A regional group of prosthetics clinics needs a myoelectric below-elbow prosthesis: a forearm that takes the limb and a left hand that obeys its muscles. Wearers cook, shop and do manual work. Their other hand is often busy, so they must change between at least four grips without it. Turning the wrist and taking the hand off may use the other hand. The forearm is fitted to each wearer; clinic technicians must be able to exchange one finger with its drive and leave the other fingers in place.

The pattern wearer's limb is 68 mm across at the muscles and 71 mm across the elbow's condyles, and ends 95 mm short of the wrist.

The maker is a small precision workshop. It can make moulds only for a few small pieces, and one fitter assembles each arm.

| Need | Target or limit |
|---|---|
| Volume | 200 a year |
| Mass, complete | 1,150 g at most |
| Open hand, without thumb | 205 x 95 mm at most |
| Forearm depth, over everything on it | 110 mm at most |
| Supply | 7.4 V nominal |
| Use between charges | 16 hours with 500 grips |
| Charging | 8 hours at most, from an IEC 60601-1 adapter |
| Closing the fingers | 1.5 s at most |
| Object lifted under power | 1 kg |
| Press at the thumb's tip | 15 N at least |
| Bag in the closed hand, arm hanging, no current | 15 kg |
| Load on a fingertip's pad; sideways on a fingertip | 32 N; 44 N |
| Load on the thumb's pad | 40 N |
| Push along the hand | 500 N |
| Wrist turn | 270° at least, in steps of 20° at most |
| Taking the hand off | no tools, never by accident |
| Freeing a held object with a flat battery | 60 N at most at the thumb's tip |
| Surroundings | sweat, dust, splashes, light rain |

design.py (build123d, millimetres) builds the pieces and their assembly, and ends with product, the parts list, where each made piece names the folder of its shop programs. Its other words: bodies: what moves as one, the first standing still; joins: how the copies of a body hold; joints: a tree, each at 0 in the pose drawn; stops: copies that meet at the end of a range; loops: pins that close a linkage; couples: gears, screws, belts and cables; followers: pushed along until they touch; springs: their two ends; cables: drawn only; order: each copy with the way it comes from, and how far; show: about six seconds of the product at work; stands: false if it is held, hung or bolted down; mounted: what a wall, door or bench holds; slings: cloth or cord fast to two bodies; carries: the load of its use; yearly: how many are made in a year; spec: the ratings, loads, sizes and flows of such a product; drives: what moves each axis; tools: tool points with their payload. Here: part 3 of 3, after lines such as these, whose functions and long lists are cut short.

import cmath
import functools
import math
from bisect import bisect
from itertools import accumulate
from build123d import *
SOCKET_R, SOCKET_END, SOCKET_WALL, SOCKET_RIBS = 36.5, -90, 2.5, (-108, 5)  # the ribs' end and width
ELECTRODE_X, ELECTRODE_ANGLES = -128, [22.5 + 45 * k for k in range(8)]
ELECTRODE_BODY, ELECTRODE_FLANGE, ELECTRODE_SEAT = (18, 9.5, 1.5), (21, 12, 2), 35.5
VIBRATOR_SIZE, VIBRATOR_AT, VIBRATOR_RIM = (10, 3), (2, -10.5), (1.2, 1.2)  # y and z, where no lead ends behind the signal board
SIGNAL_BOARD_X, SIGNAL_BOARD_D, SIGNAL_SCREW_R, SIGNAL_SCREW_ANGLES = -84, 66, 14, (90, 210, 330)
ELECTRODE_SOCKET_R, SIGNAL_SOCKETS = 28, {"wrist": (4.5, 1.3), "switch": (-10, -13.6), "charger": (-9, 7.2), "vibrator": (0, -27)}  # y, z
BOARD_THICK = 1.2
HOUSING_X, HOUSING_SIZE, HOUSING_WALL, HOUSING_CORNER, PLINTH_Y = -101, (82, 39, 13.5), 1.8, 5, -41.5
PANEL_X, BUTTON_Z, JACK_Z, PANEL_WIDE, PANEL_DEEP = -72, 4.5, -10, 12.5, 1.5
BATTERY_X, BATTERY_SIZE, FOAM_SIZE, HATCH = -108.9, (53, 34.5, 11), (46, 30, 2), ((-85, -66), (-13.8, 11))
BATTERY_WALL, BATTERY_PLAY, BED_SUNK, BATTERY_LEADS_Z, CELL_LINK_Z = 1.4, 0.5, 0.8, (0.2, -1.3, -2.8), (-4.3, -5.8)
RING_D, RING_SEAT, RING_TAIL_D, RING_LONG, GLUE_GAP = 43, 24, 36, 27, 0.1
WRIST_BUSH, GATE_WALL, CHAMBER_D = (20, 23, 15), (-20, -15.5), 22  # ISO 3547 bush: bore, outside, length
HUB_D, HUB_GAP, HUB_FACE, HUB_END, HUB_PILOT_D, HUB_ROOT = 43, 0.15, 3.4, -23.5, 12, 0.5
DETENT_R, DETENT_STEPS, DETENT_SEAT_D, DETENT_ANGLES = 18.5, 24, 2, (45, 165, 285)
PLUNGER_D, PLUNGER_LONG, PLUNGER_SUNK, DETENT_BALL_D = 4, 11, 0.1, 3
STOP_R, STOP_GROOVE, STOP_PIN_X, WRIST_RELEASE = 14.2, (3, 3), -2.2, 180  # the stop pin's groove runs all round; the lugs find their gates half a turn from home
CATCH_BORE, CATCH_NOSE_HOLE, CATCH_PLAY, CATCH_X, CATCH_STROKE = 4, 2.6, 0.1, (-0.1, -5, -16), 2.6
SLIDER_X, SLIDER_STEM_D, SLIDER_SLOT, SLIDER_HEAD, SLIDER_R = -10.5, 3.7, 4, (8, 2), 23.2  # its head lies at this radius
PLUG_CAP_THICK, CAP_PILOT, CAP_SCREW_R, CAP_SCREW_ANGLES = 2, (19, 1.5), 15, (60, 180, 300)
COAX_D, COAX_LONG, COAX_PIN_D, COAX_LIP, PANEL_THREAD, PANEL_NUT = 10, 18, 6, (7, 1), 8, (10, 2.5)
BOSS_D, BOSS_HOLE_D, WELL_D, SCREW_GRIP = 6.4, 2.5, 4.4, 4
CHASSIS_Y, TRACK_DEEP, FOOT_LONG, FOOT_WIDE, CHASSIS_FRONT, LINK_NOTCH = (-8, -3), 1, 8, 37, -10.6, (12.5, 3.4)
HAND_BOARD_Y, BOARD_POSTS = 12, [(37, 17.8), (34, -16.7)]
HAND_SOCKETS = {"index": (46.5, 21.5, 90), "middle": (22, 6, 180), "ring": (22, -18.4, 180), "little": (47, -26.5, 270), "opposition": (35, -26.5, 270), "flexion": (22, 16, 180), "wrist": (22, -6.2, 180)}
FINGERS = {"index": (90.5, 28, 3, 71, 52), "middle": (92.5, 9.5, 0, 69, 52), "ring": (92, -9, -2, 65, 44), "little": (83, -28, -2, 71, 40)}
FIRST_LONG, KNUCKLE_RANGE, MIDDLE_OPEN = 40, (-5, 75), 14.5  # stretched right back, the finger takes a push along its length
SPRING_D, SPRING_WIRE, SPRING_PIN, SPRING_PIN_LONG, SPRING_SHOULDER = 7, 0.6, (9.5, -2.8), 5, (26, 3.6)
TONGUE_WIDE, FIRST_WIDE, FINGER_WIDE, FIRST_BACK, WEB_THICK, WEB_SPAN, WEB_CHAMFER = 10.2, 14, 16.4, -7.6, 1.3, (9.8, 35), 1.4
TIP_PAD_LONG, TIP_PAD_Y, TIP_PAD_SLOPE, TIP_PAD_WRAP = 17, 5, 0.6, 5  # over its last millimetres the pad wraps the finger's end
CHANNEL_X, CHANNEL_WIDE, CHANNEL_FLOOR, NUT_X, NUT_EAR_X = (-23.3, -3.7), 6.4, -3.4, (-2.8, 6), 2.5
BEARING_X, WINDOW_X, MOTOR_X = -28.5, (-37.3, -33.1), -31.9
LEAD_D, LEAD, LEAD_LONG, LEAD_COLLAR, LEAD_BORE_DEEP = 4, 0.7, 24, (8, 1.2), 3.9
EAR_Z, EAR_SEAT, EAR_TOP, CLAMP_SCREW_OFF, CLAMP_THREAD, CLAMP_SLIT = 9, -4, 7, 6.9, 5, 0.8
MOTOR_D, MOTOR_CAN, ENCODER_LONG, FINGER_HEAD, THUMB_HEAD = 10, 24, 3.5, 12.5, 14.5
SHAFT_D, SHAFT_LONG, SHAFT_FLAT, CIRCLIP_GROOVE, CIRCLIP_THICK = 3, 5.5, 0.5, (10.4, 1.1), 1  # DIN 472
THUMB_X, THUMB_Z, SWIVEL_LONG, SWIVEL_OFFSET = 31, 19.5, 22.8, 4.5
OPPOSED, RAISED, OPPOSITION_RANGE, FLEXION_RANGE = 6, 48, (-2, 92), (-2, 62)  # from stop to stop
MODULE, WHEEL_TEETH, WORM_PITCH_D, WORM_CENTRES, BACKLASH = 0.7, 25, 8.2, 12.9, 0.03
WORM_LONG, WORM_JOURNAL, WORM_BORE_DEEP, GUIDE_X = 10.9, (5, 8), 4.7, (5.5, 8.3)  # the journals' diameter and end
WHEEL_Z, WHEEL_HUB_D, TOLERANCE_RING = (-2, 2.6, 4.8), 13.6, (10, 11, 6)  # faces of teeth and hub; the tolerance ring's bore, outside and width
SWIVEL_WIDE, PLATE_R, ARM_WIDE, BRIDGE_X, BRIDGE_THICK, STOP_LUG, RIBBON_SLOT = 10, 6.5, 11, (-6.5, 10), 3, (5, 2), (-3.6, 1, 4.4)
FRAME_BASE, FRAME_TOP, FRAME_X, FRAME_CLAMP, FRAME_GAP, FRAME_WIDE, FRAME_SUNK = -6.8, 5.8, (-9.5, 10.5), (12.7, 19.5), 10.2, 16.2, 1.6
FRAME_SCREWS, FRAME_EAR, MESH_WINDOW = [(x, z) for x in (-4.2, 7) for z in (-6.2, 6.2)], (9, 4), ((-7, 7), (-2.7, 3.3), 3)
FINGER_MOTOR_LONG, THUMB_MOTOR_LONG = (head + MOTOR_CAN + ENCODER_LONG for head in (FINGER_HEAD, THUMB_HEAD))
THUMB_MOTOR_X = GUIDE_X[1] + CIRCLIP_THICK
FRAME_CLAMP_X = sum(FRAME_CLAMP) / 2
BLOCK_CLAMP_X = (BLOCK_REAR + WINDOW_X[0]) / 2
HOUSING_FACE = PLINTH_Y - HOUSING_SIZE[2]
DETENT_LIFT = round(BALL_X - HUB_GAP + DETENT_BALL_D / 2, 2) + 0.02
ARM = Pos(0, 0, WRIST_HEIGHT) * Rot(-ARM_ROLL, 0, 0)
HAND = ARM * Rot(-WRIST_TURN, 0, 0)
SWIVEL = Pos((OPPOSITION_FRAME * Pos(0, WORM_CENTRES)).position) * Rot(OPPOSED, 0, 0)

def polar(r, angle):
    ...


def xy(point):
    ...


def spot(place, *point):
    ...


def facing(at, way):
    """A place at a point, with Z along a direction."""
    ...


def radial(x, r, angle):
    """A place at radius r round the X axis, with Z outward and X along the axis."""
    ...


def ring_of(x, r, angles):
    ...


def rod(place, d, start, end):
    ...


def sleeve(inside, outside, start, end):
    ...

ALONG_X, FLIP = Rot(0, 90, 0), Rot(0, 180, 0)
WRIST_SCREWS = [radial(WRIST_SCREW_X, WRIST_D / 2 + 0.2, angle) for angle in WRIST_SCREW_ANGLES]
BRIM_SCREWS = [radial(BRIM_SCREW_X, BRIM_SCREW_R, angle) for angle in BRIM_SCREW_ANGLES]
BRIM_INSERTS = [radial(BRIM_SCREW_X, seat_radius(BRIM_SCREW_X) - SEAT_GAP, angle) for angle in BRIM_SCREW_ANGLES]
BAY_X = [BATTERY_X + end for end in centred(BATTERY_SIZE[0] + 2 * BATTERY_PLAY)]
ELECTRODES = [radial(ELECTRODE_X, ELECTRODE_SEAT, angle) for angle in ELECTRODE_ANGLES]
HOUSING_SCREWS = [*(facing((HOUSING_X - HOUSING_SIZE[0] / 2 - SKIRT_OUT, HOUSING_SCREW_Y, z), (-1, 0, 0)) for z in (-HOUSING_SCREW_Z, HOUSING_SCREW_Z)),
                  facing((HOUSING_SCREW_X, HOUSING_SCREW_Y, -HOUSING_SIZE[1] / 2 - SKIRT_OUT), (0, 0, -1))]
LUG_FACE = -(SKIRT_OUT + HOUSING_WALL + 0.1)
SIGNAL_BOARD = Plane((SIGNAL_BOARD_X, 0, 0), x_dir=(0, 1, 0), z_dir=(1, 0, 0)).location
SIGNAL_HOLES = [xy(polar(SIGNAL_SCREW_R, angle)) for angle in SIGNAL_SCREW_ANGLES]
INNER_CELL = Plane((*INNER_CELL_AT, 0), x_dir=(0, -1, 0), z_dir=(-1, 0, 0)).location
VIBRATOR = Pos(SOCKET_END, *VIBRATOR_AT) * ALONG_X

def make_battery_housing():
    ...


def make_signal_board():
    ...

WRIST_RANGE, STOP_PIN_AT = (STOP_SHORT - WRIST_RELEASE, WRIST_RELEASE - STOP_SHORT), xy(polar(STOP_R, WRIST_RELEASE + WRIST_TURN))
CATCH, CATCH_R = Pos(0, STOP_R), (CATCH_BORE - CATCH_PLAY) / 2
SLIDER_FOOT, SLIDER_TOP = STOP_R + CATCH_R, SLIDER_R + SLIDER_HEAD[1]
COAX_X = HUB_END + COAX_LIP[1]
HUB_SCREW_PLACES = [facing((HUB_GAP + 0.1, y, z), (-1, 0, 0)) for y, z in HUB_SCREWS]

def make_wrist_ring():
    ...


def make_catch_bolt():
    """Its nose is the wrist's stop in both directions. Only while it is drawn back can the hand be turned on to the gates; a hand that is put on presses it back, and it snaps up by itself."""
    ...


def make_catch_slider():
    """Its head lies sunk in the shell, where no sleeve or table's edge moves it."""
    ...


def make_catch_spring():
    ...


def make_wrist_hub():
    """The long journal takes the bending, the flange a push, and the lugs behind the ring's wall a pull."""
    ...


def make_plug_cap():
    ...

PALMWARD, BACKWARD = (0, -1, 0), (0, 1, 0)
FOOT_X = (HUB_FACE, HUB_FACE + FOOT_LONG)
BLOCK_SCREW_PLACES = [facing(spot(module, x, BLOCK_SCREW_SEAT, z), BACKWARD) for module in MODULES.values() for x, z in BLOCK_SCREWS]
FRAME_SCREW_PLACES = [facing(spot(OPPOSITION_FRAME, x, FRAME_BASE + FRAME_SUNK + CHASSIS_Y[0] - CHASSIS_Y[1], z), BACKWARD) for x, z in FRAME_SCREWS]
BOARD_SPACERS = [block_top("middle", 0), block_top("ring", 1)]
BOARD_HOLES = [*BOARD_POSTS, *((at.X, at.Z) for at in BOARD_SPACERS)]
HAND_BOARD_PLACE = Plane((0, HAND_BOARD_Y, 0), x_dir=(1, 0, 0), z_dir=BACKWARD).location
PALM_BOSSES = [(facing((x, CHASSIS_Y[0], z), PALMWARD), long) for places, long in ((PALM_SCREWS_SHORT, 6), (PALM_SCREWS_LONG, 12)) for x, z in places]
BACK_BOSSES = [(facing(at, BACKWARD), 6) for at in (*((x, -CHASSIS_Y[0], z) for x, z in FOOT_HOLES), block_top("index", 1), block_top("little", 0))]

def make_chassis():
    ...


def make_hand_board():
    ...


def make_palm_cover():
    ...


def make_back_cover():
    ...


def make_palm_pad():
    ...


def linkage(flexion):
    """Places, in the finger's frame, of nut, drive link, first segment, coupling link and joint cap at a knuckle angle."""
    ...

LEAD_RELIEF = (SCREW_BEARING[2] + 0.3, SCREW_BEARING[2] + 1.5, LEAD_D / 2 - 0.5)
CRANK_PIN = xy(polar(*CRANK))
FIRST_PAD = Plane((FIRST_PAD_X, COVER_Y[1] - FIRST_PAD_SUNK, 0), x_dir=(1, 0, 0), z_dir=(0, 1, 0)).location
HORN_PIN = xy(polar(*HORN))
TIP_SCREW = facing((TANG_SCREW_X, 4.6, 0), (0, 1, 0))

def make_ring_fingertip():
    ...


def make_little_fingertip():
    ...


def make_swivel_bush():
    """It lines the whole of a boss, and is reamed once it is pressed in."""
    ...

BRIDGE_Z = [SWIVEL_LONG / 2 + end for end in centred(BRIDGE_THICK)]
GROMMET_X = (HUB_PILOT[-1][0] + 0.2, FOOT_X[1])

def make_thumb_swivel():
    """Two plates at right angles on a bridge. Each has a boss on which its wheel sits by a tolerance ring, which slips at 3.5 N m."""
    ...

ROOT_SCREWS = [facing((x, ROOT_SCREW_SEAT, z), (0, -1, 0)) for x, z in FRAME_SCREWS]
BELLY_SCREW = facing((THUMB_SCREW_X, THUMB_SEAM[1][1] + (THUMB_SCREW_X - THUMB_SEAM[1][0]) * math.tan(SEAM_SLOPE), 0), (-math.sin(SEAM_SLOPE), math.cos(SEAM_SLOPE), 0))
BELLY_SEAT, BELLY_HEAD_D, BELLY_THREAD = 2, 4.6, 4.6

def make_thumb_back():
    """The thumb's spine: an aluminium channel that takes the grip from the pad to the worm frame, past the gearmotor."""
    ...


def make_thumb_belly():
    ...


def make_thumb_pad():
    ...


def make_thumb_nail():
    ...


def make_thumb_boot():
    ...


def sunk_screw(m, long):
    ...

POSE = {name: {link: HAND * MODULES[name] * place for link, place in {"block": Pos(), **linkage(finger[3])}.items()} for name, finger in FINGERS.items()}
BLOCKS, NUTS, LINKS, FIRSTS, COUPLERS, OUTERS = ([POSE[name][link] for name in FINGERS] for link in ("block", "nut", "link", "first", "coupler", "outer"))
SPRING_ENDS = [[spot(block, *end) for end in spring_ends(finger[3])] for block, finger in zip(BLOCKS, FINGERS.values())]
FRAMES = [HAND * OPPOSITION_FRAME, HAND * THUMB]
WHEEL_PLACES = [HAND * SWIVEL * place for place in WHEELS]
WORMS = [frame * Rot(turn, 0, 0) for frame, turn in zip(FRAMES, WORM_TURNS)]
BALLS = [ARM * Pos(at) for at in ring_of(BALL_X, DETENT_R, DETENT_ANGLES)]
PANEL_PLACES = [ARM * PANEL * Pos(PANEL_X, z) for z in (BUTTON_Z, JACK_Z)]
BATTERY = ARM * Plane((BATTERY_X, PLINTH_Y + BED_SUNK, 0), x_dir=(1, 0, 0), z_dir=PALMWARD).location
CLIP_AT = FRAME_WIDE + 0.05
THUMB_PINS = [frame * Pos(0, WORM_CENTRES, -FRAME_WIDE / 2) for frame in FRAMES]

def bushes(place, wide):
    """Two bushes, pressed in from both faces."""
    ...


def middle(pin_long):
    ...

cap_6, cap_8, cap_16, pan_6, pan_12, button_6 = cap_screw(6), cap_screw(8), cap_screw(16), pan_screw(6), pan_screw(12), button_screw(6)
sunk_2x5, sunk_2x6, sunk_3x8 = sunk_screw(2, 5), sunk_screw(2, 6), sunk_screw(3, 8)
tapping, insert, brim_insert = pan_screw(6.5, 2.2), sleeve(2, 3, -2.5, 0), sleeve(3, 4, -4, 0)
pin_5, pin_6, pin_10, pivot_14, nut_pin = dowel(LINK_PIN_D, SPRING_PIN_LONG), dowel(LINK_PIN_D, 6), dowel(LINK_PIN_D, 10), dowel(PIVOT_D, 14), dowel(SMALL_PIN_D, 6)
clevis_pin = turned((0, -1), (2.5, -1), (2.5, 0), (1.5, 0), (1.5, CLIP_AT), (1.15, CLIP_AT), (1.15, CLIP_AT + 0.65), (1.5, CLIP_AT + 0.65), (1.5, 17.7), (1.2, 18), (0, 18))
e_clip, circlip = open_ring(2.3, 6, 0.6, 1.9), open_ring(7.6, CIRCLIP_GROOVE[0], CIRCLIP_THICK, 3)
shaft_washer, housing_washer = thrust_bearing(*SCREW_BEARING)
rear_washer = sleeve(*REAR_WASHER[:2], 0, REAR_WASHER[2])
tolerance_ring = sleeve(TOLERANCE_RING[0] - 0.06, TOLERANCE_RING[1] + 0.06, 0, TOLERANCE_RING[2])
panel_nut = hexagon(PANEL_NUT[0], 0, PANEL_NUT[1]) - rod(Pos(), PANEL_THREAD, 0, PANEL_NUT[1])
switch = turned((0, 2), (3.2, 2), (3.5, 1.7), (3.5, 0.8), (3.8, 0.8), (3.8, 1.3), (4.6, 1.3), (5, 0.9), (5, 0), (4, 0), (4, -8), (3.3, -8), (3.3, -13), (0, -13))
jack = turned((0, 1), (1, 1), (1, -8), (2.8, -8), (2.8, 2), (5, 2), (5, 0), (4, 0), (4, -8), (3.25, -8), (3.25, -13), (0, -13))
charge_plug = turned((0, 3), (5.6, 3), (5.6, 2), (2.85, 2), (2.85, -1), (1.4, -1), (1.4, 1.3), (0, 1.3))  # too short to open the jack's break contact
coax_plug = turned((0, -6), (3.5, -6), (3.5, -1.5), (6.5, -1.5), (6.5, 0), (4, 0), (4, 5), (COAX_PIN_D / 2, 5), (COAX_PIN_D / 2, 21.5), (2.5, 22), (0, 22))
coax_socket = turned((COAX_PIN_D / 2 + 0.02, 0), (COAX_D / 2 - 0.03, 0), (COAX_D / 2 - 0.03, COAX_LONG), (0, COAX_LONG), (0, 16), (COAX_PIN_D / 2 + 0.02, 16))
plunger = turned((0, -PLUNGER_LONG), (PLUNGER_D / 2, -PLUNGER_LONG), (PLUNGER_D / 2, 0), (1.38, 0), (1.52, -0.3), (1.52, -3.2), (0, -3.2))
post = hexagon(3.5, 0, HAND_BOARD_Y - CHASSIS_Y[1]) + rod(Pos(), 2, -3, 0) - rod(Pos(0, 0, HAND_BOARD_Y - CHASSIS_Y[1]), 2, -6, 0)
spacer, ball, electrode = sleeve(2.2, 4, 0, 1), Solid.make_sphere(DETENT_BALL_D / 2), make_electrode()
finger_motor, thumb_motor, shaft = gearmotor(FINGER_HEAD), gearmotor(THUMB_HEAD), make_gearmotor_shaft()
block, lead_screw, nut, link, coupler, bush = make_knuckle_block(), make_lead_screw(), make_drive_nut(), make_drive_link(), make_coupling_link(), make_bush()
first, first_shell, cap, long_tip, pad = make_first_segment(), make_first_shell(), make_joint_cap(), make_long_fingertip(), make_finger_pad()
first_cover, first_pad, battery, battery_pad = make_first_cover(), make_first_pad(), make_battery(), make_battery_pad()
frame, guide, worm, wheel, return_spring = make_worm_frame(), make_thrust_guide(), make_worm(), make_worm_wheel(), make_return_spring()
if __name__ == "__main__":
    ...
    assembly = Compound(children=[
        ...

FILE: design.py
        ARM * VIBRATOR * rod(Pos(), VIBRATOR_SIZE[0], 0, VIBRATOR_SIZE[1]),  # Vibrator-1
        ARM * SIGNAL_BOARD * make_signal_board(),  # Signal board-1
        *[ARM * SIGNAL_BOARD * Pos(*at, BOARD_THICK) * tapping for at in SIGNAL_HOLES],  # Signal board screw
        ARM * make_battery_housing(),  # Battery housing-1
        *[ARM * place * sunk_2x5 for place in HOUSING_SCREWS],  # Housing screw
        *[ARM * place * Pos(0, 0, LUG_FACE) * insert for place in HOUSING_SCREWS],  # Insert
        *[place * battery for place in (BATTERY, ARM * INNER_CELL)],  # Battery
        *[place * Pos(0, 0, -FOAM_SIZE[2]) * battery_pad for place in (BATTERY * Pos(0, 0, BED_SUNK + HOUSING_SIZE[2] - HOUSING_WALL), ARM * INNER_CELL)],  # Battery pad
        PANEL_PLACES[0] * switch,  # Power switch-1
        PANEL_PLACES[1] * jack,  # Charge socket-1
        PANEL_PLACES[1] * charge_plug,  # Charge plug-1
        *[place * Pos(0, 0, -PANEL_DEEP - PANEL_NUT[1]) * panel_nut for place in PANEL_PLACES],  # Panel nut
        ARM * make_wrist_ring(),  # Wrist ring-1
        *[ARM * place * sunk_3x8 for place in WRIST_SCREWS],  # Wrist screw
        ARM * Pos(GATE_WALL[1]) * ALONG_X * sleeve(*WRIST_BUSH[:2], 0, WRIST_BUSH[2]),  # Wrist bush-1
        ARM * Pos(-RING_LONG) * make_plug_cap(),  # Plug cap-1
        *[ARM * facing(at, (-1, 0, 0)) * cap_6 for at in ring_of(-RING_LONG - PLUG_CAP_THICK, CAP_SCREW_R, CAP_SCREW_ANGLES)],  # Plug cap screw
        ARM * Pos(-RING_LONG - PLUG_CAP_THICK) * ALONG_X * coax_plug,  # Coaxial plug-1
        ARM * Pos(-RING_LONG) * ALONG_X * panel_nut,  # Panel nut-3
        *[ARM * Pos(at) * ALONG_X * plunger for at in ring_of(-PLUNGER_SUNK, DETENT_R, DETENT_ANGLES)],  # Plunger
        *[place * ball for place in BALLS],  # Plunger ball
        ARM * CATCH * make_catch_bolt(),  # Catch bolt-1
        ARM * CATCH * Pos(-RING_LONG) * ALONG_X * make_catch_spring(),  # Catch spring-1
        ARM * Pos(SLIDER_X) * Rot(0, 0, 90) * make_catch_slider(),  # Catch slider-1
        ARM * radial(SLIDER_X, SLIDER_TOP, 0) * sunk_screw(2, 12),  # Catch screw-1
        HAND * make_wrist_hub(),  # Wrist hub-1
        HAND * Pos(COAX_X) * ALONG_X * coax_socket,  # Coaxial socket-1
        HAND * Pos(STOP_PIN_X, *STOP_PIN_AT) * ALONG_X * pin_6,  # Stop pin-1
        *[HAND * place * sunk_3x8 for place in HUB_SCREW_PLACES],  # Hub screw
        HAND * make_chassis(),  # Chassis-1
        HAND * ALONG_X * sleeve(4, HUB_PILOT_D + 0.3, *GROMMET_X),  # Cable bush-1
        HAND * make_palm_cover(),  # Palm cover-1
        HAND * make_palm_pad(),  # Palm pad-1
        HAND * make_back_cover(),  # Back cover-1
        *[HAND * place * Pos(0, 0, long - SCREW_GRIP) * pan_6 for place, long in PALM_BOSSES[:2] + BACK_BOSSES],  # Cover screw
        *[HAND * place * Pos(0, 0, long - SCREW_GRIP) * pan_12 for place, long in PALM_BOSSES[2:]],  # Long cover screw
        HAND * HAND_BOARD_PLACE * make_hand_board(),  # Hand board-1
        *[HAND * facing((x, CHASSIS_Y[1], z), BACKWARD) * post for x, z in BOARD_POSTS],  # Board post
        *[HAND * facing(at, BACKWARD) * spacer for at in BOARD_SPACERS],  # Board spacer
        *[HAND * facing((x, HAND_BOARD_Y + BOARD_THICK, z), BACKWARD) * pan_6 for x, z in BOARD_HOLES],  # Hand board screw
        *[place * block for place in BLOCKS],  # Knuckle block
        *[HAND * place * cap_16 for place in BLOCK_SCREW_PLACES],  # Block screw
        *[place * Pos(MOTOR_X) * finger_motor for place in BLOCKS],  # Finger gearmotor
        *[place * Pos(MOTOR_X) * shaft for place in BLOCKS],  # Finger gearmotor shaft
        *[place * facing((BLOCK_CLAMP_X, EAR_SEAT, CLAMP_SCREW_OFF), (0, -1, 0)) * cap_8 for place in BLOCKS],  # Clamp screw
        *[place * Pos(BEARING_X) * ALONG_X * housing_washer for place in BLOCKS],  # Thrust bearing
        *[place * Pos(BEARING_X) * ALONG_X * shaft_washer for place in BLOCKS],  # Thrust bearing washer
        *[place * Pos(BEARING_X) * lead_screw for place in BLOCKS],  # Lead screw
        *[place * Pos(MOTOR_X + CIRCLIP_THICK) * ALONG_X * rear_washer for place in BLOCKS],  # Rear washer
        *[place * Pos(MOTOR_X) * ALONG_X * circlip for place in BLOCKS],  # Circlip
        *[place * nut for place in NUTS],  # Drive nut
        *[place * middle(6) * nut_pin for place in LINKS],  # Nut pin
        *[place * link for place in LINKS],  # Drive link
        *[place * first for place in FIRSTS],  # First segment
        *[place * first_shell for place in FIRSTS],  # First shell
        *[place * first_cover for place in FIRSTS],  # First cover
        *[place * FIRST_PAD * first_pad for place in FIRSTS],  # First pad
        *[place * middle(14) * pivot_14 for place in FIRSTS],  # Knuckle pin

        *[place * Pos(*CRANK_PIN) * middle(14) * pivot_14 for place in FIRSTS],  # Crank pin
        *[place * Pos(FIRST_LONG) * middle(14) * pivot_14 for place in FIRSTS],  # Middle pin
        *[place * Pos(*SPRING_PIN) * side * Pos(0, 0, FIRST_WIDE / 2 - SPRING_PIN_LONG) * pin_5 for place in FIRSTS for side in (Pos(), FLIP)],  # Spring pin
        *[facing(pins, shoulder - pins) * return_spring for pins, shoulder in SPRING_ENDS],  # Return spring
        *[place * coupler for place in COUPLERS],  # Coupling link
        *[place * middle(10) * pin_10 for place in COUPLERS],  # Anchor pin
        *[place * Pos(*HORN_PIN) * middle(10) * pin_10 for place in OUTERS],  # Horn pin
        *[place * cap for place in OUTERS],  # Joint cap
        *[place * long_tip for place in OUTERS[:2]],  # Long fingertip
        OUTERS[2] * make_ring_fingertip(),  # Ring fingertip-1
        OUTERS[3] * make_little_fingertip(),  # Little fingertip-1
        *[place * TIP_SCREW * cap_8 for place in OUTERS],  # Fingertip screw
        *[place * Pos(finger[4]) * pad for place, finger in zip(OUTERS, FINGERS.values())],  # Finger pad
        *[at * bush for place in BLOCKS + OUTERS for at in bushes(place, TONGUE_WIDE)],  # Bush
        *[place * frame for place in FRAMES],  # Worm frame
        *[HAND * place * sunk_2x6 for place in FRAME_SCREW_PLACES],  # Frame screw
        *[place * side * Pos(GUIDE_X[0]) * guide for place in FRAMES for side in (Pos(), FLIP)],  # Thrust guide
        *[place * worm for place in WORMS],  # Worm
        *[place * Pos(THUMB_MOTOR_X) * FLIP * ALONG_X * circlip for place in FRAMES],  # Circlip
        *[place * Pos(THUMB_MOTOR_X) * FLIP * thumb_motor for place in FRAMES],  # Thumb gearmotor
        *[place * Pos(THUMB_MOTOR_X) * FLIP * shaft for place in WORMS],  # Thumb gearmotor shaft
        *[place * Pos(FRAME_CLAMP_X, CLAMP_SCREW_OFF, FRAME_EAR[1]) * cap_8 for place in FRAMES],  # Clamp screw
        HAND * SWIVEL * make_thumb_swivel(),  # Thumb swivel-1
        *[place * Pos(0, 0, SWIVEL_WIDE / 2) * ALONG_X * make_swivel_bush() for place in WHEEL_PLACES],  # Swivel bush
        *[place * Pos(0, 0, WHEEL_Z[0] + 0.4) * tolerance_ring for place in WHEEL_PLACES],  # Tolerance ring
        *[place * wheel for place in WHEEL_PLACES],  # Worm wheel
        *[place * clevis_pin for place in THUMB_PINS],  # Thumb pin
        *[place * Pos(0, 0, CLIP_AT + 0.02) * e_clip for place in THUMB_PINS],  # Thumb pin clip
        FRAMES[1] * make_thumb_back(),  # Thumb back-1
        *[FRAMES[1] * place * sunk_2x6 for place in ROOT_SCREWS],  # Thumb screw
        FRAMES[1] * make_thumb_belly(),  # Thumb belly-1
        FRAMES[1] * BELLY_SCREW * Pos(0, 0, BELLY_SEAT) * pan_6,  # Belly screw-1
        FRAMES[1] * make_thumb_pad(),  # Thumb pad-1
        FRAMES[1] * make_thumb_nail(),  # Thumb nail-1
        HAND * make_thumb_boot(),  # Thumb boot-1
    ])


# ---- The product
def point(place, *at):
    return [round(v, 3) for v in spot(place, *at or (0, 0, 0))]


def way(place, *direction):
    return [round(v, 5) for v in spot(place, *direction) - place.position]


def copies(name, *numbers):
    return [f"{name}-{n}" for n in numbers]


def count(name, many):
    return copies(name, *range(1, many + 1))


def put(names, place, direction, travel):
    return {"put": [names] if isinstance(names, str) else names, "from": way(place, *direction), "travel": travel}


def hinge(name, on, moves, place, axis=(0, 0, 1), **more):
    return {"name": name, "type": "hinge", "on": on, "moves": moves, "at": point(place), "axis": way(place, *axis), **more}


def made(name, material, finish, **more):
    return {name: {"folder": name.lower().replace(" ", "_"), "material": material, "finish": finish, **more}}


def thread(male, d, pitch, start, end):
    return {"male": male, "d": d, "pitch": pitch, "from": list(start), "to": list(end)}


X, Y, Z, BACK_X, BACK_Y, BACK_Z = (1, 0, 0), (0, 1, 0), (0, 0, 1), (-1, 0, 0), (0, -1, 0), (0, 0, -1)
MATT, GLOSS, RUBBER, ANODISED = "#2b2b2e plastic", "#070708 paint", "#262628 rubber", "#161618 anodised"
ALLOY, STAINLESS, BRONZE, GEAR_STEEL = "aluminium 7075-T6", "stainless steel 303", "phosphor bronze", "case-hardening steel 16MnCr5"
MOTOR = "coreless DC motor 10 x 24 mm 7.4 V 2.6 W 16000 rpm"  # 4.4 mN m/A, 5.2 ohm, 1.8 mN m rated
FINGER_MOTOR, THUMB_MOTOR = (f"{MOTOR}, {ratio}:1 planetary gearbox, Hall encoder" for ratio in (20, 64))
THRUST_BEARING, PLUNGER = "thrust ball bearing F5-10M, 5 x 10 x 4", "spring ball plunger, smooth, 4 x 11, hardened ball 3, stroke 0.9, 16 to 22 N"
DETENTS = range(1, len(BALLS) + 1)
TIPS = ["Long fingertip-1", "Long fingertip-2", "Ring fingertip-1", "Little fingertip-1"]

pieces = {
    **made("Forearm shell", "PA12", GLOSS),
    **made("Inner socket", "PA12", MATT), **made("Battery housing", "PA12", GLOSS), **made("Battery pad", "foam", "dark grey foam"),
    **made("Signal board", "FR4", "green"), **made("Hand board", "FR4", "green"),
    **made("Wrist ring", ALLOY, "aluminium"), **made("Plug cap", ALLOY, "aluminium"), **made("Wrist hub", "stainless steel 420", "stainless steel"),  # hardened where the balls run
    **made("Catch bolt", "stainless steel 420", "stainless steel"), **made("Catch slider", ALLOY, ANODISED), **made("Catch spring", "stainless steel 304", "stainless steel"),
    **made("Return spring", "spring steel", "zinc steel"),
    **made("Chassis", ALLOY, ANODISED), **made("Palm cover", "PA12", MATT), **made("Back cover", "PA12", MATT), **made("Palm pad", "rubber NBR", RUBBER),
    **made("Knuckle block", ALLOY, ANODISED), **made("Joint cap", ALLOY, ANODISED), **made("First segment", "aluminium 6061-T6", "aluminium"),
    **made("Lead screw", STAINLESS, "stainless steel", threads=[thread(True, LEAD_D, LEAD, (LEAD_RELIEF[1], 0, 0), (LEAD_LONG, 0, 0))]),
    **made("Drive nut", BRONZE, "bronze", threads=[thread(False, LEAD_D, LEAD, (NUT_X[0], 0, 0), (NUT_X[1], 0, 0))]),
    **made("Drive link", BRONZE, "bronze"), **made("Coupling link", "nickel silver", "nickel"), **made("Bush", BRONZE, "bronze"), **made("Swivel bush", BRONZE, "bronze"),
    **made("First shell", "PA12", MATT), **made("Long fingertip", "PA12", MATT), **made("Ring fingertip", "PA12", MATT), **made("Little fingertip", "PA12", MATT),
    **made("Finger pad", "rubber NBR", RUBBER), **made("First cover", "PA12", MATT), **made("First pad", "rubber NBR", RUBBER),
    **made("Worm frame", ALLOY, ANODISED), **made("Thumb swivel", ALLOY, ANODISED),
    **made("Thrust guide", BRONZE, "bronze"), **made("Worm", GEAR_STEEL, "steel"), **made("Worm wheel", BRONZE, "bronze"),
    **made("Thumb back", ALLOY, "#2b2b2e anodised"), **made("Thumb belly", "PA12", MATT), **made("Thumb nail", "PA12", MATT), **made("Thumb pad", "rubber NBR", RUBBER),
    **made("Thumb boot", "rubber CR", RUBBER),  # 35 Shore A
    "Finger gearmotor": {"bought": FINGER_MOTOR, "finish": "steel", "grams": 17}, "Finger gearmotor shaft": {"bought": FINGER_MOTOR, "finish": "steel", "grams": 0.7},
    "Thumb gearmotor": {"bought": THUMB_MOTOR, "finish": "steel", "grams": 18}, "Thumb gearmotor shaft": {"bought": THUMB_MOTOR, "finish": "steel", "grams": 0.7},
    "Thrust bearing": {"bought": THRUST_BEARING, "finish": "steel", "grams": 1}, "Thrust bearing washer": {"bought": THRUST_BEARING, "finish": "steel", "grams": 0.5},
    "Rear washer": {"bought": "sintered bronze thrust washer 4 x 10 x 1", "finish": "bronze", "material": "sintered bronze", "grams": 0.45},
    "Circlip": {"bought": "internal circlip DIN 472 for a bore of 10, 1 thick", "finish": "blackened steel", "material": "spring steel", "flexible": True, "grams": 0.3},
    "Tolerance ring": {"bought": "stainless tolerance ring for a shaft of 10 in a bore of 11, 6 wide, slipping at 3.5 N m", "finish": "stainless steel", "material": "stainless spring steel 301", "grams": 0.3},
    "Thumb pin": {"bought": "hardened stainless clevis pin 3 x 18, grooved for an E-clip", "finish": "stainless steel", "material": "stainless steel 420", "grams": 1.1},
    "Wrist bush": {"bought": "wrapped plain bearing bush with PTFE lining, ISO 3547, 20 x 23 x 15", "finish": "zinc steel", "grams": 11},
    "Plunger": {"bought": PLUNGER, "finish": "stainless steel", "grams": 0.6}, "Plunger ball": {"bought": PLUNGER, "finish": "stainless steel", "grams": 0.1},
    "Vibrator": {"bought": "coin vibration motor 10 x 3, 3 V 70 mA", "finish": "steel", "grams": 1},
    "Electrode": {"bought": "flat active dry EMG electrode 3.3 V, gain 1000, 20 to 500 Hz", "finish": "grey plastic", "grams": 2.5},
    "Battery": {"bought": "half of a split lithium polymer battery pack 2S, one 103450 cell, 53 x 34.5 x 11; the pack 7.4 V 2000 mAh 6 A, with protection, balancer, thermistor and a plug in its link", "finish": "blue plastic", "grams": 40},
    "Elbow strap": {"bought": "hook-and-loop strap 12 x 170, back to back", "finish": "black cloth", "material": "cloth", "flexible": True, "grams": 1.5},
    "Power switch": {"bought": "latching push button switch M8, 24 V 0.5 A, with LED ring 3 V 10 mA", "finish": "black plastic", "grams": 3, "threads": [thread(True, PANEL_THREAD, 1, (0, 0, 0), (0, 0, -8))]},
    "Charge socket": {"bought": "JACK 5.5x2.1"},
    "Charge plug": {"bought": "rubber dust plug for a 5.5 x 2.1 jack, stem 3 long", "finish": "black rubber", "material": "rubber", "grams": 0.2},
    "Coaxial plug": {"bought": "coaxial wrist plug, 4 poles, 6 A", "finish": "gold", "grams": 5, "threads": [thread(True, PANEL_THREAD, 1, (0, 0, 0), (0, 0, 5))]},
    "Coaxial socket": {"bought": "coaxial wrist socket, 4 poles, 6 A", "finish": "black plastic", "grams": 3},
    "Panel nut": {"bought": "panel nut M8 x 1, 10 across flats, 2.5 thick", "finish": "nickel", "grams": 0.8, "threads": [thread(False, PANEL_THREAD, 1, (0, 0, 0), (0, 0, PANEL_NUT[1]))]},
    "Board post": {"bought": "hexagon spacer M2 x 15, male and female", "finish": "brass", "grams": 1.1, "threads": [thread(True, 2, 0.4, (0, 0, 0), (0, 0, -3)), thread(False, 2, 0.4, (0, 0, 15), (0, 0, 9))]},
    "Brim screw": {"bought": "ISO7380 M3x6", "material": "stainless steel 304", "finish": "blackened steel"},
    "Wrist screw": {"bought": "ISO10642 M3x8", "finish": "stainless steel"},
    "Cable bush": {"bought": "slit rubber cable bush for a hole of 12, bore 4", "finish": "black rubber", "material": "rubber", "grams": 0.4},
    "Board spacer": {"bought": "nylon spacer 2.2 x 4 x 1", "finish": "white plastic", "material": "PA6", "grams": 0.01},
    **{name: {"bought": standard} for standard, names in {
        "ISO10642 M3x8": ["Hub screw"], "ISO10642 M2x5": ["Housing screw"], "ISO10642 M2x6": ["Frame screw", "Thumb screw"], "ISO10642 M2x12": ["Catch screw"],
        "ISO4762 M2x6": ["Plug cap screw"], "ISO4762 M2x8": ["Clamp screw", "Fingertip screw"], "ISO4762 M2x16": ["Block screw"],
        "ISO7045 M2x6": ["Cover screw", "Hand board screw", "Belly screw"], "ISO7045 M2x12": ["Long cover screw"], "TAPPING 2.2x6.5": ["Signal board screw"],
        "INSERT M2x2.5": ["Insert"], "INSERT M3x4": ["Brim insert"], "DIN6799 2.3": ["Thumb pin clip"],
    }.items() for name in names},
    **{name: {"bought": f"hardened stainless dowel pin ISO 8734, {size}", "material": "stainless steel 420", "finish": "stainless steel"} for size, names in {
        "2 x 6": ["Nut pin"], "2.5 x 5": ["Spring pin"], "2.5 x 6": ["Stop pin"], "2.5 x 10": ["Anchor pin", "Horn pin"], "3 x 14": ["Knuckle pin", "Crank pin", "Middle pin"],
    }.items() for name in names},
}

bodies = {
    "forearm": ["Forearm shell-1"],
    "catch": ["Catch bolt-1", "Catch slider-1", "Catch screw-1"],
    "hand": ["Chassis-1", "Wrist hub-1", "Coaxial socket-1", "Stop pin-1", *count("Hub screw", 4), "Cable bush-1",
             "Palm cover-1", "Palm pad-1", "Back cover-1", *count("Cover screw", 6), *count("Long cover screw", 2), "Thumb boot-1",
             "Hand board-1", *count("Board post", 2), *count("Board spacer", 2), *count("Hand board screw", 4),
             *count("Knuckle block", 4), *count("Block screw", 8), *count("Finger gearmotor", 4), *count("Clamp screw", 5), *count("Thrust bearing", 4), *count("Rear washer", 4), *count("Circlip", 5),
             *count("Anchor pin", 4), *count("Bush", 8), "Worm frame-1", *count("Frame screw", 4), *count("Thrust guide", 2), "Thumb gearmotor-1", "Thumb pin-1", "Thumb pin clip-1"],
    "opposition worm": ["Worm-1", "Thumb gearmotor shaft-1"],
    "swivel": ["Thumb swivel-1", *count("Tolerance ring", 2), *count("Worm wheel", 2), *count("Swivel bush", 2)],
    "thumb": ["Worm frame-2", *copies("Thrust guide", 3, 4), "Circlip-6", "Thumb gearmotor-2", "Clamp screw-6", "Thumb pin-2", "Thumb pin clip-2",
              "Thumb back-1", *count("Thumb screw", 4), "Thumb belly-1", "Belly screw-1", "Thumb pad-1", "Thumb nail-1"],
    "flexion worm": ["Worm-2", "Thumb gearmotor shaft-2"],
    **{f"detent {n}": [f"Plunger ball-{n}"] for n in DETENTS},
}

# Every screw in metal is set with medium threadlocker. Screws, worms, slides, pins, the wrist's lugs and its detent track are greased.
# Silicone seals the battery housing's rim, its screws' heads, and the flanges of power switch and charge socket.
joins = [
    *([name, "Inner socket-1", "glue"] for name in [*count("Electrode", 8), "Vibrator-1"]),
    *([name, "Forearm shell-1", "press"] for name in count("Insert", 3)), *([name, "Inner socket-1", "press"] for name in count("Brim insert", 4)),  # knurled and melted in
    ["Battery pad-1", "Battery housing-1", "glue"], ["Battery pad-2", "Forearm shell-1", "glue"], ["Battery-2", "Battery pad-2", "glue"], ["Elbow strap-1", "Inner socket-1", "tie"], ["Charge plug-1", "Charge socket-1", "press"],
    ["Wrist ring-1", "Forearm shell-1", "glue"], ["Wrist bush-1", "Wrist ring-1", "press"], *([f"Plunger-{n}", "Wrist ring-1", "glue"] for n in DETENTS),
    ["Stop pin-1", "Wrist hub-1", "glue"], ["Coaxial socket-1", "Wrist hub-1", "glue"], ["Cable bush-1", "Chassis-1", "press"],
    ["Palm pad-1", "Palm cover-1", "glue"], ["Thumb boot-1", "Palm cover-1", "glue"],
    ["Thumb pad-1", "Thumb belly-1", "glue"], ["Thumb nail-1", "Thumb back-1", "glue"],
]

joints = [
    # Three greased balls at 18 N hold 1.1 N m; 1 kg in the grasp turns the wrist with 0.5 N m at most. More torque only clicks it on to the catch, where the lugs still hold the hand.
    hinge("wrist", "forearm", "hand", ARM, X, range=list(WRIST_RANGE), holds_by=["Plunger ball-1", "Wrist hub-1"]),
    {"name": "wrist catch", "type": "slide", "on": "forearm", "moves": "catch", "at": point(ARM * CATCH, SLIDER_X, 0, 0), "axis": way(ARM, *X), "range": [-CATCH_STROKE, 0]},
    hinge("thumb opposition", "hand", "swivel", WHEEL_PLACES[0], BACK_Z, range=list(OPPOSITION_RANGE)),
    hinge("thumb flexion", "swivel", "thumb", WHEEL_PLACES[1], range=list(FLEXION_RANGE), after={f"{name} knuckle": -finger[3] for name, finger in FINGERS.items()}),  # on a fist it ends sooner, in the key grip
    hinge("opposition worm", "hand", "opposition worm", FRAMES[0], X),
    hinge("flexion worm", "thumb", "flexion worm", FRAMES[1], X),
    *({"name": f"detent {n}", "type": "slide", "on": "forearm", "moves": f"detent {n}", "at": point(place), "axis": way(ARM, *X), "range": [-DETENT_LIFT, 0]} for n, place in enumerate(BALLS, 1)),
]
followers = [{"joint": f"detent {n}", "between": [f"Plunger ball-{n}", "Wrist hub-1"], "toward": 1} for n in DETENTS]
couples = [{"follows": f"{axis} worm", "drive": f"thumb {axis}", "ratio": WHEEL_TEETH, "between": [f"Worm-{n}", f"Worm wheel-{n}"]} for n, axis in enumerate(("opposition", "flexion"), 1)]
# Thumb: 1.8 mN m, and 3.9 at the driver's 0.9 A, x 64 x 0.7 x 25 x 0.3; 16000 rpm / 64 / 25, less the boot's drag. That is 20 N at the pad.
drives = [{"joint": f"thumb {axis}", "by": [f"Thumb gearmotor-{n}", f"Thumb gearmotor shaft-{n}"], "rated": 0.6, "peak": 1.3, "speed": 55} for n, axis in enumerate(("opposition", "flexion"), 1)]
stops = [*({"joint": "wrist", "at": end, "between": ["Stop pin-1", "Catch bolt-1"]} for end in WRIST_RANGE),
         *({"joint": "wrist catch", "at": end, "between": [copy, "Wrist ring-1"]} for end, copy in ((0, "Catch bolt-1"), (-CATCH_STROKE, "Catch slider-1"))),
         *({"joint": f"thumb {axis}", "at": end, "between": ["Thumb swivel-1", f"Worm frame-{n}"]} for n, (axis, ends) in enumerate((("opposition", OPPOSITION_RANGE), ("flexion", FLEXION_RANGE)), 1) for end in ends)]
springs = [{"copy": "Catch spring-1", "from": ["forearm", point(ARM * CATCH, -RING_LONG, 0, 0)], "to": ["catch", point(ARM * CATCH, CATCH_X[2], 0, 0)]}]
loops, finger_steps, worm_steps = [], [], []

for n, (name, (*_, flexion, _)) in enumerate(FINGERS.items(), 1):
    at, my = POSE[name], lambda *names: [f"{piece}-{n}" for piece in names]
    knuckle_bushes, cap_bushes, tip = copies("Bush", 2 * n - 1, 2 * n), copies("Bush", 2 * n + 7, 2 * n + 8), TIPS[n - 1]
    first_pins, spring_pins = my("Knuckle pin", "Crank pin", "Middle pin"), copies("Spring pin", 2 * n - 1, 2 * n)
    bodies |= {f"{name} screw": my("Lead screw", "Finger gearmotor shaft", "Thrust bearing washer"), f"{name} nut": my("Drive nut", "Nut pin"), f"{name} link": my("Drive link"),
               f"{name} first": [*my("First segment", "First shell", "First cover", "First pad", "Return spring"), *first_pins, *spring_pins], f"{name} coupler": my("Coupling link"),
               f"{name} outer": [*my("Joint cap", "Horn pin", "Fingertip screw", "Finger pad"), tip, *cap_bushes]}
    joins += [*([part, f"Knuckle block-{n}", "press"] for part in knuckle_bushes + my("Anchor pin")), [*my("Finger gearmotor", "Knuckle block"), "clamp"],
              [*my("Nut pin", "Drive nut"), "glue"], [*my("Circlip", "Knuckle block"), "clamp"],
              *([pin, f"First segment-{n}", "press"] for pin in first_pins + spring_pins), [*my("First shell", "First segment"), "glue"], [*my("First cover", "First segment"), "glue"], [*my("First pad", "First cover"), "glue"],
              *([part, f"Joint cap-{n}", "press"] for part in cap_bushes + my("Horn pin")), [f"Finger pad-{n}", tip, "glue"]]
    joints += [hinge(f"{name} knuckle", "hand", f"{name} first", at["first"], range=[end - flexion for end in KNUCKLE_RANGE]),
               hinge(f"{name} middle joint", f"{name} first", f"{name} outer", at["outer"]),
               hinge(f"{name} coupler", "hand", f"{name} coupler", at["coupler"]),
               {"name": f"{name} nut", "type": "slide", "on": "hand", "moves": f"{name} nut", "at": point(at["nut"]), "axis": way(at["block"], *X),
                "range": [round(linkage(end)["nut"].position.X - linkage(flexion)["nut"].position.X, 2) for end in KNUCKLE_RANGE[::-1]]},
               hinge(f"{name} link", f"{name} nut", f"{name} link", at["link"]),  # the spring keeps the nut's pin in the slot's end, which it leaves only under a blow
               hinge(f"{name} screw", "hand", f"{name} screw", at["block"] * Pos(BEARING_X), X)]
    loops += [{"between": [f"{name} link", f"{name} first"], "at": point(at["first"], *CRANK_PIN, 0), "axis": way(at["block"], *Z)},
              {"between": [f"{name} coupler", f"{name} outer"], "at": point(at["outer"], *HORN_PIN, 0), "axis": way(at["block"], *Z)}]
    couples.append({"follows": f"{name} screw", "drive": f"{name} nut", "ratio": -360 / LEAD, "between": my("Lead screw", "Drive nut")})
    springs.append({"copy": f"Return spring-{n}", "from": [f"{name} first", list(SPRING_ENDS[n - 1][0])], "to": [f"{name} coupler", list(SPRING_ENDS[n - 1][1])]})
    # 1.8 mN m, and 4.3 at the driver's 1 A, x 20 x 0.8, on a screw of 27% and a mean lever of 7.4 mm: 10 N at the pad, 70 N in a power grip. 16000 rpm / 20 x 0.7 mm closes the finger in 1.2 s.
    drives.append({"joint": f"{name} knuckle", "by": my("Finger gearmotor", "Finger gearmotor shaft"), "rated": 0.52, "peak": 1.23, "speed": 68})
    finger_steps += [
        {"group": f"{name} nut", "steps": [{"put": my("Drive nut")}, put(my("Drive link"), at["nut"], Y, 8), put(my("Nut pin"), at["nut"], Z, 8)]},
        {"group": f"{name} tip", "steps": [{"put": my("Joint cap")}, put(cap_bushes[0], at["outer"], Z, 5), put(cap_bushes[1], at["outer"], BACK_Z, 5),
                                           put(my("Coupling link"), at["outer"], (-0.6, 0.8, 0), 12), put(my("Horn pin"), at["outer"], Z, 12), put(my("Return spring"), at["coupler"], BACK_X, 29),
                                           put(tip, at["outer"], X, 26), put(my("Fingertip screw"), at["outer"], Y, 13), put(my("Finger pad"), at["outer"], Y, 8)]},
        {"group": f"{name} finger", "steps": [
            {"put": my("Knuckle block")}, put(knuckle_bushes[0], at["block"], Z, 5), put(knuckle_bushes[1], at["block"], BACK_Z, 5),
            put(my("Thrust bearing", "Thrust bearing washer"), at["block"], BACK_X, 22), put(f"@{name} nut", at["block"], Y, 15), put(my("Lead screw"), at["block"], BACK_X, 42),
            put(my("Rear washer"), at["block"], BACK_X, 17), put(my("Circlip"), at["block"], BACK_X, 16),
            put(my("Finger gearmotor", "Finger gearmotor shaft"), at["block"], BACK_X, 20), put(my("Clamp screw"), at["block"], BACK_Y, 12),
            put(f"@{name} tip", at["block"], X, 14), put(my("Anchor pin"), at["block"], Z, 12),
            put(my("First segment"), at["first"], BACK_Y, 25), *(put(pin, at["block"], Z, 16) for pin in first_pins),
            put(spring_pins[0], at["block"], Z, 6), put(spring_pins[1], at["block"], BACK_Z, 6),  # while a fork holds the spring forward
            put(my("First shell"), at["first"], BACK_Y, 22), put(my("First cover"), at["first"], (-0.3, 1, 0), 4), put(my("First pad"), at["first"], (-0.3, 1, 0), 3)]},
        put(f"@{name} finger", at["block"], X, 75), put(copies("Block screw", 2 * n - 1, 2 * n), HAND, Y, 20)]

swivel_steps = [{"put": ["Thumb swivel-1"]}]
for n, (frame_at, wheel_at) in enumerate(zip(FRAMES, WHEEL_PLACES), 1):
    near_guide, far_guide = copies("Thrust guide", 2 * n - 1, 2 * n)
    joins += [*([guide_copy, f"Worm frame-{n}", "glue"] for guide_copy in (near_guide, far_guide)), *([part, f"Worm frame-{n}", "clamp"] for part in (f"Thumb gearmotor-{n}", f"Circlip-{n + 4}")),
              *([part, "Thumb swivel-1", "press"] for part in (f"Swivel bush-{n}", f"Tolerance ring-{n}")), [f"Worm wheel-{n}", f"Tolerance ring-{n}", "press"], [f"Thumb pin clip-{n}", f"Thumb pin-{n}", "clamp"]]
    swivel_steps += [put(f"Swivel bush-{n}", wheel_at, Z, SWIVEL_WIDE + 1), put(f"Tolerance ring-{n}", wheel_at, Z, 8), put(f"Worm wheel-{n}", wheel_at, Z, 12)]
    worm_steps.append({"group": f"worm drive {n}", "steps": [
        {"put": [f"Worm frame-{n}"]}, *(put(part, frame_at, X, 30) for part in (far_guide, f"Worm-{n}", near_guide, f"Circlip-{n + 4}")),
        put([f"Thumb gearmotor-{n}", f"Thumb gearmotor shaft-{n}"], frame_at, X, 18), put(f"Clamp screw-{n + 4}", frame_at, Z, 13)]})

order = [
    {"put": ["Chassis-1"]}, put("Cable bush-1", HAND, BACK_X, 10),
    {"group": "hub", "steps": [{"put": ["Wrist hub-1"]}, put("Stop pin-1", HAND, X, 8), put("Coaxial socket-1", HAND, X, 30)]},
    put("@hub", HAND, BACK_X, 10), put(count("Hub screw", 4), HAND, BACK_X, 35),
    worm_steps[0], put("@worm drive 1", HAND, BACK_Y, 10), put(count("Frame screw", 4), HAND, Y, 12),
    put("Palm cover-1", HAND, BACK_Y, 35), put([*count("Cover screw", 2), *count("Long cover screw", 2)], HAND, BACK_Y, 25), put("Palm pad-1", HAND, BACK_Y, 10),
    {"group": "thumb", "steps": [
        *swivel_steps, worm_steps[1], put("@worm drive 2", FRAMES[1], BACK_Y, 20), put("Thumb pin-2", FRAMES[1], BACK_Z, 20), put("Thumb pin clip-2", FRAMES[1], BACK_X, 6),
        put("Thumb back-1", FRAMES[1], BACK_Y, 15), put(count("Thumb screw", 4), FRAMES[1], BACK_Y, 10),
        put("Thumb belly-1", FRAMES[1], Y, 14), put("Belly screw-1", FRAMES[1] * BELLY_SCREW, Z, 12), put("Thumb pad-1", FRAMES[1] * BELLY_SCREW, Z, 10), put("Thumb nail-1", FRAMES[1], (0.8, -0.6, 0), 10)]},
    put("@thumb", FRAMES[0], Y, 25), put("Thumb pin-1", FRAMES[0], BACK_Z, 20), put("Thumb pin clip-1", FRAMES[0], BACK_X, 6),
    {"put": ["Thumb boot-1"], "along": "Thumb back-1"},  # stretched over the thumb, and glued into its groove too
    *finger_steps,
    put([*count("Board post", 2), *count("Board spacer", 2)], HAND, Y, 20), put("Hand board-1", HAND, Y, 15), put(count("Hand board screw", 4), HAND, Y, 10),
    put("Back cover-1", HAND, Y, 35), put(copies("Cover screw", 3, 4, 5, 6), HAND, Y, 22),
    {"group": "plug", "steps": [{"put": ["Plug cap-1"]}, put("Coaxial plug-1", ARM, BACK_X, 24), put("Panel nut-3", ARM, X, 22)]},
    {"group": "wrist ring", "steps": [
        {"put": ["Wrist ring-1"]}, put("Wrist bush-1", ARM, X, 17), *(put([f"Plunger-{n}", f"Plunger ball-{n}"], ARM, X, 13) for n in DETENTS),
        put("Catch bolt-1", ARM, BACK_X, 28), put("Catch spring-1", ARM, BACK_X, 12), put("@plug", ARM, BACK_X, 22), put(count("Plug cap screw", 3), ARM, BACK_X, 10)]},
    {"group": "socket", "steps": [
        {"put": ["Inner socket-1"]}, *(put(f"Brim insert-{n}", ARM * place, Z, 6) for n, place in enumerate(BRIM_INSERTS, 1)),
        *(put(f"Electrode-{n}", ARM * place, Z, 8) for n, place in enumerate(ELECTRODES, 1)),
        put("Vibrator-1", ARM, X, 8), put("Signal board-1", ARM, X, 10), put(count("Signal board screw", 3), ARM, X, 10)]},
    {"group": "housing", "steps": [
        {"put": ["Battery housing-1"]}, put(["Power switch-1", "Charge socket-1"], ARM, BACK_Y, 16), put(count("Panel nut", 2), ARM, Y, 14), put("Battery pad-1", ARM, Y, 14), put("Charge plug-1", ARM, BACK_Y, 6)]},
    {"group": "forearm", "steps": [
        {"put": ["Forearm shell-1"]}, *(put(f"Insert-{n}", ARM * place, Z, 6) for n, place in enumerate(HOUSING_SCREWS, 1)),
        put("Battery pad-2", ARM, BACK_X, 150), put("Battery-2", ARM, BACK_X, 150),
        put("@wrist ring", ARM, X, 37), *(put(f"Wrist screw-{n}", ARM * place, Z, 10) for n, place in enumerate(WRIST_SCREWS, 1)), put("Catch slider-1", ARM, Y, 12), put("Catch screw-1", ARM, Y, 14),
        # the leads of wrist and housing reach out at the elbow, and are plugged in there before the socket goes home; the second cell's link hangs out of the hatch
        put("@socket", ARM, BACK_X, 115), *(put(f"Brim screw-{n}", ARM * place, Z, 8) for n, place in enumerate(BRIM_SCREWS, 1)), {"put": ["Elbow strap-1"], "in_place": "threaded"},
        put("Battery-1", ARM, BACK_Y, 12), put("@housing", ARM, BACK_Y, 16), *(put(f"Housing screw-{n}", ARM * place, Z, 8) for n, place in enumerate(HOUSING_SCREWS, 1))]},
    {**put("@forearm", ARM, BACK_X, 30), "turn": {"at": point(ARM), "axis": way(ARM, *X), "angle": -WRIST_RELEASE}},  # the quick release
]


def via(body, place, at, heading):
    return [body, point(place, *at), way(place, *Vector(heading).normalized())]


def cable(d, finish, *through):
    return {"d": d, "finish": finish, "through": list(through)}


def hand_socket(name):
    x, z, looks = HAND_SOCKETS[name]
    inward = -polar(1, looks)
    return via("hand", HAND, (x + inward.real, HAND_BOARD_Y + BOARD_THICK + 1.4, z + inward.imag), (inward.real, 0, inward.imag))


def motor_lead(name, *through):
    """A ribbon of six: two for the motor, four for its Hall encoder."""
    return cable(0.7, "grey plastic", *through, hand_socket(name))


in_hand, in_arm = functools.partial(via, "hand", HAND), functools.partial(via, "forearm", ARM)
in_thumb, in_swivel = functools.partial(via, "thumb", FRAMES[1]), functools.partial(via, "swivel", HAND * SWIVEL)
finger_tail = lambda name: via("hand", POSE[name]["block"], (MOTOR_X - FINGER_MOTOR_LONG + 2, 0.3 - MOTOR_D / 2, 0), BACK_Y) if name in ("index", "little") else via("hand", POSE[name]["block"], (MOTOR_X - FINGER_MOTOR_LONG, 0, 0), BACK_X)
THUMB_TAIL, BOARD_FACE = THUMB_MOTOR_X + THUMB_MOTOR_LONG, SIGNAL_BOARD_X + BOARD_THICK
RIM_SOCKET, RIBBON_X = (BOARD_FACE + 1.4, SIGNAL_BOARD_D / 2 - 1.5), BRIDGE_X[0] + RIBBON_SLOT[2] / 2


def spare_turns(x, pitch, r, angles):
    """A lead's spare length, coiled round the forearm's axis from x on."""
    turning = math.copysign(90, angles.step)
    return [in_arm(*ring_of(x + pitch * k, r, [angle]), (pitch / r, *xy(polar(1, angle + turning)))) for k, angle in enumerate(angles)]


# Rails
#   battery, 7.4 V (6.4 to 8.4), 6 A: a split pack, one cell in the housing and one in the forearm, with its own self-resetting protection > fuse F1 (6.3 A) > MOSFET Q1 on the signal board.
#     Of its 2000 mAh, 1800 are used; a day of 16 hours at 50 mA with 500 grips at 0.8 mAh takes 1200. It is charged overnight, in about five hours.
#   charge, 15 V 0.4 A from a medical class II adapter (IEC 60601-1): socket > charger U5 on the signal board, 8.4 V 0.5 A, which bears 32 V and reads the pack's thermistor.
#   motors, 7.4 V, 5.8 A peak: Q1 > coaxial wrist plug (20 AWG) > hand board. The power button and the charge socket's break contact lie in Q1's gate, so either cuts all drives and the electrodes' supply.
#   logic, 3.3 V, 50 mA: one regulator on each board, from the motor rail. The vibrator takes 70 mA from the motor rail through a resistor.
# Drives: six interlocked bridges on the hand board, pulsed to 1 A at most for a finger and 0.9 A for the thumb, each through its ribbon (28 AWG) and socket; the same ribbon takes the Hall encoder to the controller.
#   Thumb flexion J2, index J3, little J4, thumb opposition J5, ring J6, middle J7. Screws and worms lock themselves, so there are no brakes; the controller stops a stalled motor after 0.3 s.
#   Each drive finds its zero at its open stop, on a third of its current, when the wearer first opens the hand.
# Flat battery: the level is read while the motors rest. From 7.0 V the button's lamp blinks (J3) and the vibrator buzzes (J13); from 6.7 V the hand opens on command but no longer closes. It never opens by itself.
#   Without power the thumb is forced aside on its tolerance rings, with about 50 N, and frees what is held.
# Sensors: eight electrodes, three cores each, to J5 to J12 and the 12-bit converter on the signal board; RS-485 takes their signals through the wrist plug.
#   Its contacts lie open while the hand is off, so each board has a TVS array at its wrist connector: D6 on the signal board, D1 on the hand board.
cables = [
    motor_lead("index", finger_tail("index"), in_hand((26, 13, 25), X), in_hand((42, 14, 25.5), X)),
    motor_lead("middle", finger_tail("middle"), in_hand((17, 9.5, 7.8), (0, 1, -0.35))),
    motor_lead("ring", finger_tail("ring"), in_hand((16.5, 9.5, -12.5), (0, 1, -1.2))),
    motor_lead("little", finger_tail("little"), in_hand((18.5, 12.3, -27), (1, 0, -0.3)), in_hand((42.5, 13, -30.5), X)),
    motor_lead("opposition", via("hand", FRAMES[0], (THUMB_TAIL - 2, 0.3 - MOTOR_D / 2, 0), BACK_Y), in_hand((32, -1.4, -31), (0.2, 0.5, -1)), in_hand((35, 7, -34.5), Y)),
    # it passes close to both of the thumb's pins, so neither joint pulls it
    motor_lead("flexion", in_thumb((THUMB_TAIL - 2, 4.4, -1.6), (-0.6, 1, -0.4)), in_thumb((THUMB_TAIL - 7, 5.8, -3.4), BACK_X), in_thumb((FRAME_CLAMP[1] + 1, 5.8, -5.1), BACK_X),
               in_thumb((FRAME_CLAMP[0] + 0.5, 7.4, -5.4), (-1, 0.6, -0.1)), in_thumb((8, 12.5, -7.8), (-0.8, 1, -0.4)), in_swivel((SWIVEL_OFFSET + 1, -9, SWIVEL_LONG - 5), (-1, 0.1, -0.3)),
               in_swivel((RIBBON_X, RIBBON_SLOT[0], BRIDGE_Z[1]), BACK_Z), in_swivel((RIBBON_X, RIBBON_SLOT[0], BRIDGE_Z[0]), BACK_Z), in_swivel((-11, -2, 2), (0, 0.5, -1)),
               in_hand((18.5, -18, 14), (-0.1, 1, -0.3)), in_hand((17.5, -6, 12.5), Y), in_hand((16.5, 9, 15), Y)),
    cable(1.4, "black plastic", in_hand((COAX_X + COAX_LONG, 0, 0), X), in_hand((FOOT_X[1] - 2, 0, 0), X), in_hand((15.2, 7, -2.5), (0.1, 1, -0.4)), hand_socket("wrist")),
    # spare turns let the wrist's lead and the housing's two reach the signal board outside the elbow's opening
    cable(1.4, "black plastic", in_arm((-RING_LONG - PLUG_CAP_THICK - 6, 0, 0), BACK_X), in_arm((-41.5, 0, 7), Z), in_arm((-41.5, 0, 17), Z), in_arm((-48, 0, 23.5), BACK_X), in_arm((-56, 0, 23.5), BACK_X),
          *spare_turns(-63, -0.3, 17, range(130, 611, 60)), in_arm((-65.5, 6, -6), Z), in_arm((BOARD_FACE + 10, *SIGNAL_SOCKETS["wrist"]), BACK_X)),
    *(cable(1.2, "black plastic", in_arm((PANEL_X, HOUSING_FACE + PANEL_DEEP + 13, z), Y), *spare_turns(-66, -0.5, r, angles), in_arm((BOARD_FACE + 6, *SIGNAL_SOCKETS[name]), BACK_X))
      for name, z, r, angles in (("switch", BUTTON_Z, 27, range(140, -86, -45)), ("charger", JACK_Z, 23, range(235, 461, 45)))),
    *(cable(1.2, colour, in_arm((BAY_X[1] - BATTERY_PLAY, -45.5, z), X), in_arm((-77.8, -40.5, z), Y), in_arm((RIM_SOCKET[0], -RIM_SOCKET[1], pin), Y))
      for colour, z, pin in zip(("red plastic", "black plastic", "white plastic"), BATTERY_LEADS_Z, (3, 1, -1))),
    *(cable(1.2, colour, via("forearm", ARM * INNER_CELL, (BATTERY_SIZE[0] / 2, z, 8.5), X), in_arm((-64, -35, z), BACK_X), in_arm((BAY_X[1] - BATTERY_PLAY, -45.5, z), BACK_X))
      for colour, z in zip(("red plastic", "black plastic"), CELL_LINK_Z)),  # the link between the cells
    *(cable(0.6, colour, in_arm((SOCKET_END + 1.5, VIBRATOR_AT[0] + y, VIBRATOR_AT[1] - VIBRATOR_SIZE[0] / 2), BACK_Z), in_arm((-87.5, y, -30), BACK_Z), in_arm((-83, y, -34.4), X), in_arm((-75, y, -31), Z),
            in_arm((BOARD_FACE + 4, y, SIGNAL_SOCKETS["vibrator"][1]), BACK_X)) for colour, y in (("red plastic", -0.5), ("blue plastic", 0.5))),

    *(cable(1, "grey plastic", via("forearm", place, (ELECTRODE_X + ELECTRODE_FLANGE[0] / 2, 0, 36.7), (1, 0, 0.2)), via("forearm", place, (-110, 0, 37.15), X), via("forearm", place, (-80, 0, 34.8), (1, 0, -0.1)),
            via("forearm", place, (-74.5, 0, 31.5), BACK_Z), via("forearm", place, (BOARD_FACE + 4, 0, ELECTRODE_SOCKET_R), BACK_X))
      for place in (ARM * radial(0, 0, angle) for angle in ELECTRODE_ANGLES)),
]


def grip(flexions, opposition, thumb, seconds, **more):
    fingers = {f"{name} knuckle": flexion - finger[3] for (name, finger), flexion in zip(FINGERS.items(), flexions)}
    return {"move": {**fingers, "thumb opposition": opposition, "thumb flexion": thumb, **more}, "seconds": seconds}


OPEN = [KNUCKLE_RANGE[0]] * len(FINGERS)
product = {
    "name": "Myoelectric below-elbow prosthesis with a six-motor left hand",
    "yearly": 200,
    "pieces": pieces, "bodies": bodies, "joins": joins, "joints": joints, "loops": loops, "couples": couples, "followers": followers, "springs": springs,
    "stops": stops,
    "slings": [["Thumb boot-1", "hand", "thumb"]],
    "drives": drives,
    # a load of 1 kg in the grasp: each finger bears a quarter of it, the thumb half
    "tools": [*({"on": f"Finger pad-{n}", "at": point(place, finger[4] - TIP_PAD_LONG / 2, 8.2, 0), "payload_kg": 0.25} for n, (place, finger) in enumerate(zip(OUTERS, FINGERS.values()), 1)),
              {"on": "Thumb pad-1", "at": point(FRAMES[1] * BELLY_SCREW, 4, 0, 8), "payload_kg": 0.5}],
    "cables": cables, "order": order,
    "show": [grip(OPEN, 0, 0, 1.2), grip(OPEN, 85, 0, 1.6), grip((42, 43, 70, 70), 85, 28, 1.1), grip(OPEN, 0, 0, 1.6, wrist=-45),
             grip((55, 60, 65, 70), 10, 48, 1.1, wrist=0), grip([finger[3] for finger in FINGERS.values()], 0, 0, 1)],
    "stands": False, "mounted": ["Inner socket-1"],  # it is worn on the limb, not bolted down
    "spec": {"grams": 1000, "volts": 7.4, "run_hours": 16,  # an estimate: 570 g of hand and 430 g of forearm
             "loads": [{"on": "Finger pad-2", "newtons": 32, "way": way(OUTERS[1], *BACK_Y)}, {"on": "Long fingertip-2", "newtons": 44, "way": way(OUTERS[1], *Z)},
                       {"on": "Thumb pad-1", "newtons": 40, "way": way(FRAMES[1] * BELLY_SCREW, *BACK_Z)}, {"on": "Chassis-1", "newtons": 500, "way": way(HAND, *BACK_X)}]},
    "carries": [{"on": count("Joint cap", 4), "newtons": 152, "way": way(HAND, *X)}],  # a bag in the closed hand, with the arm hanging
}
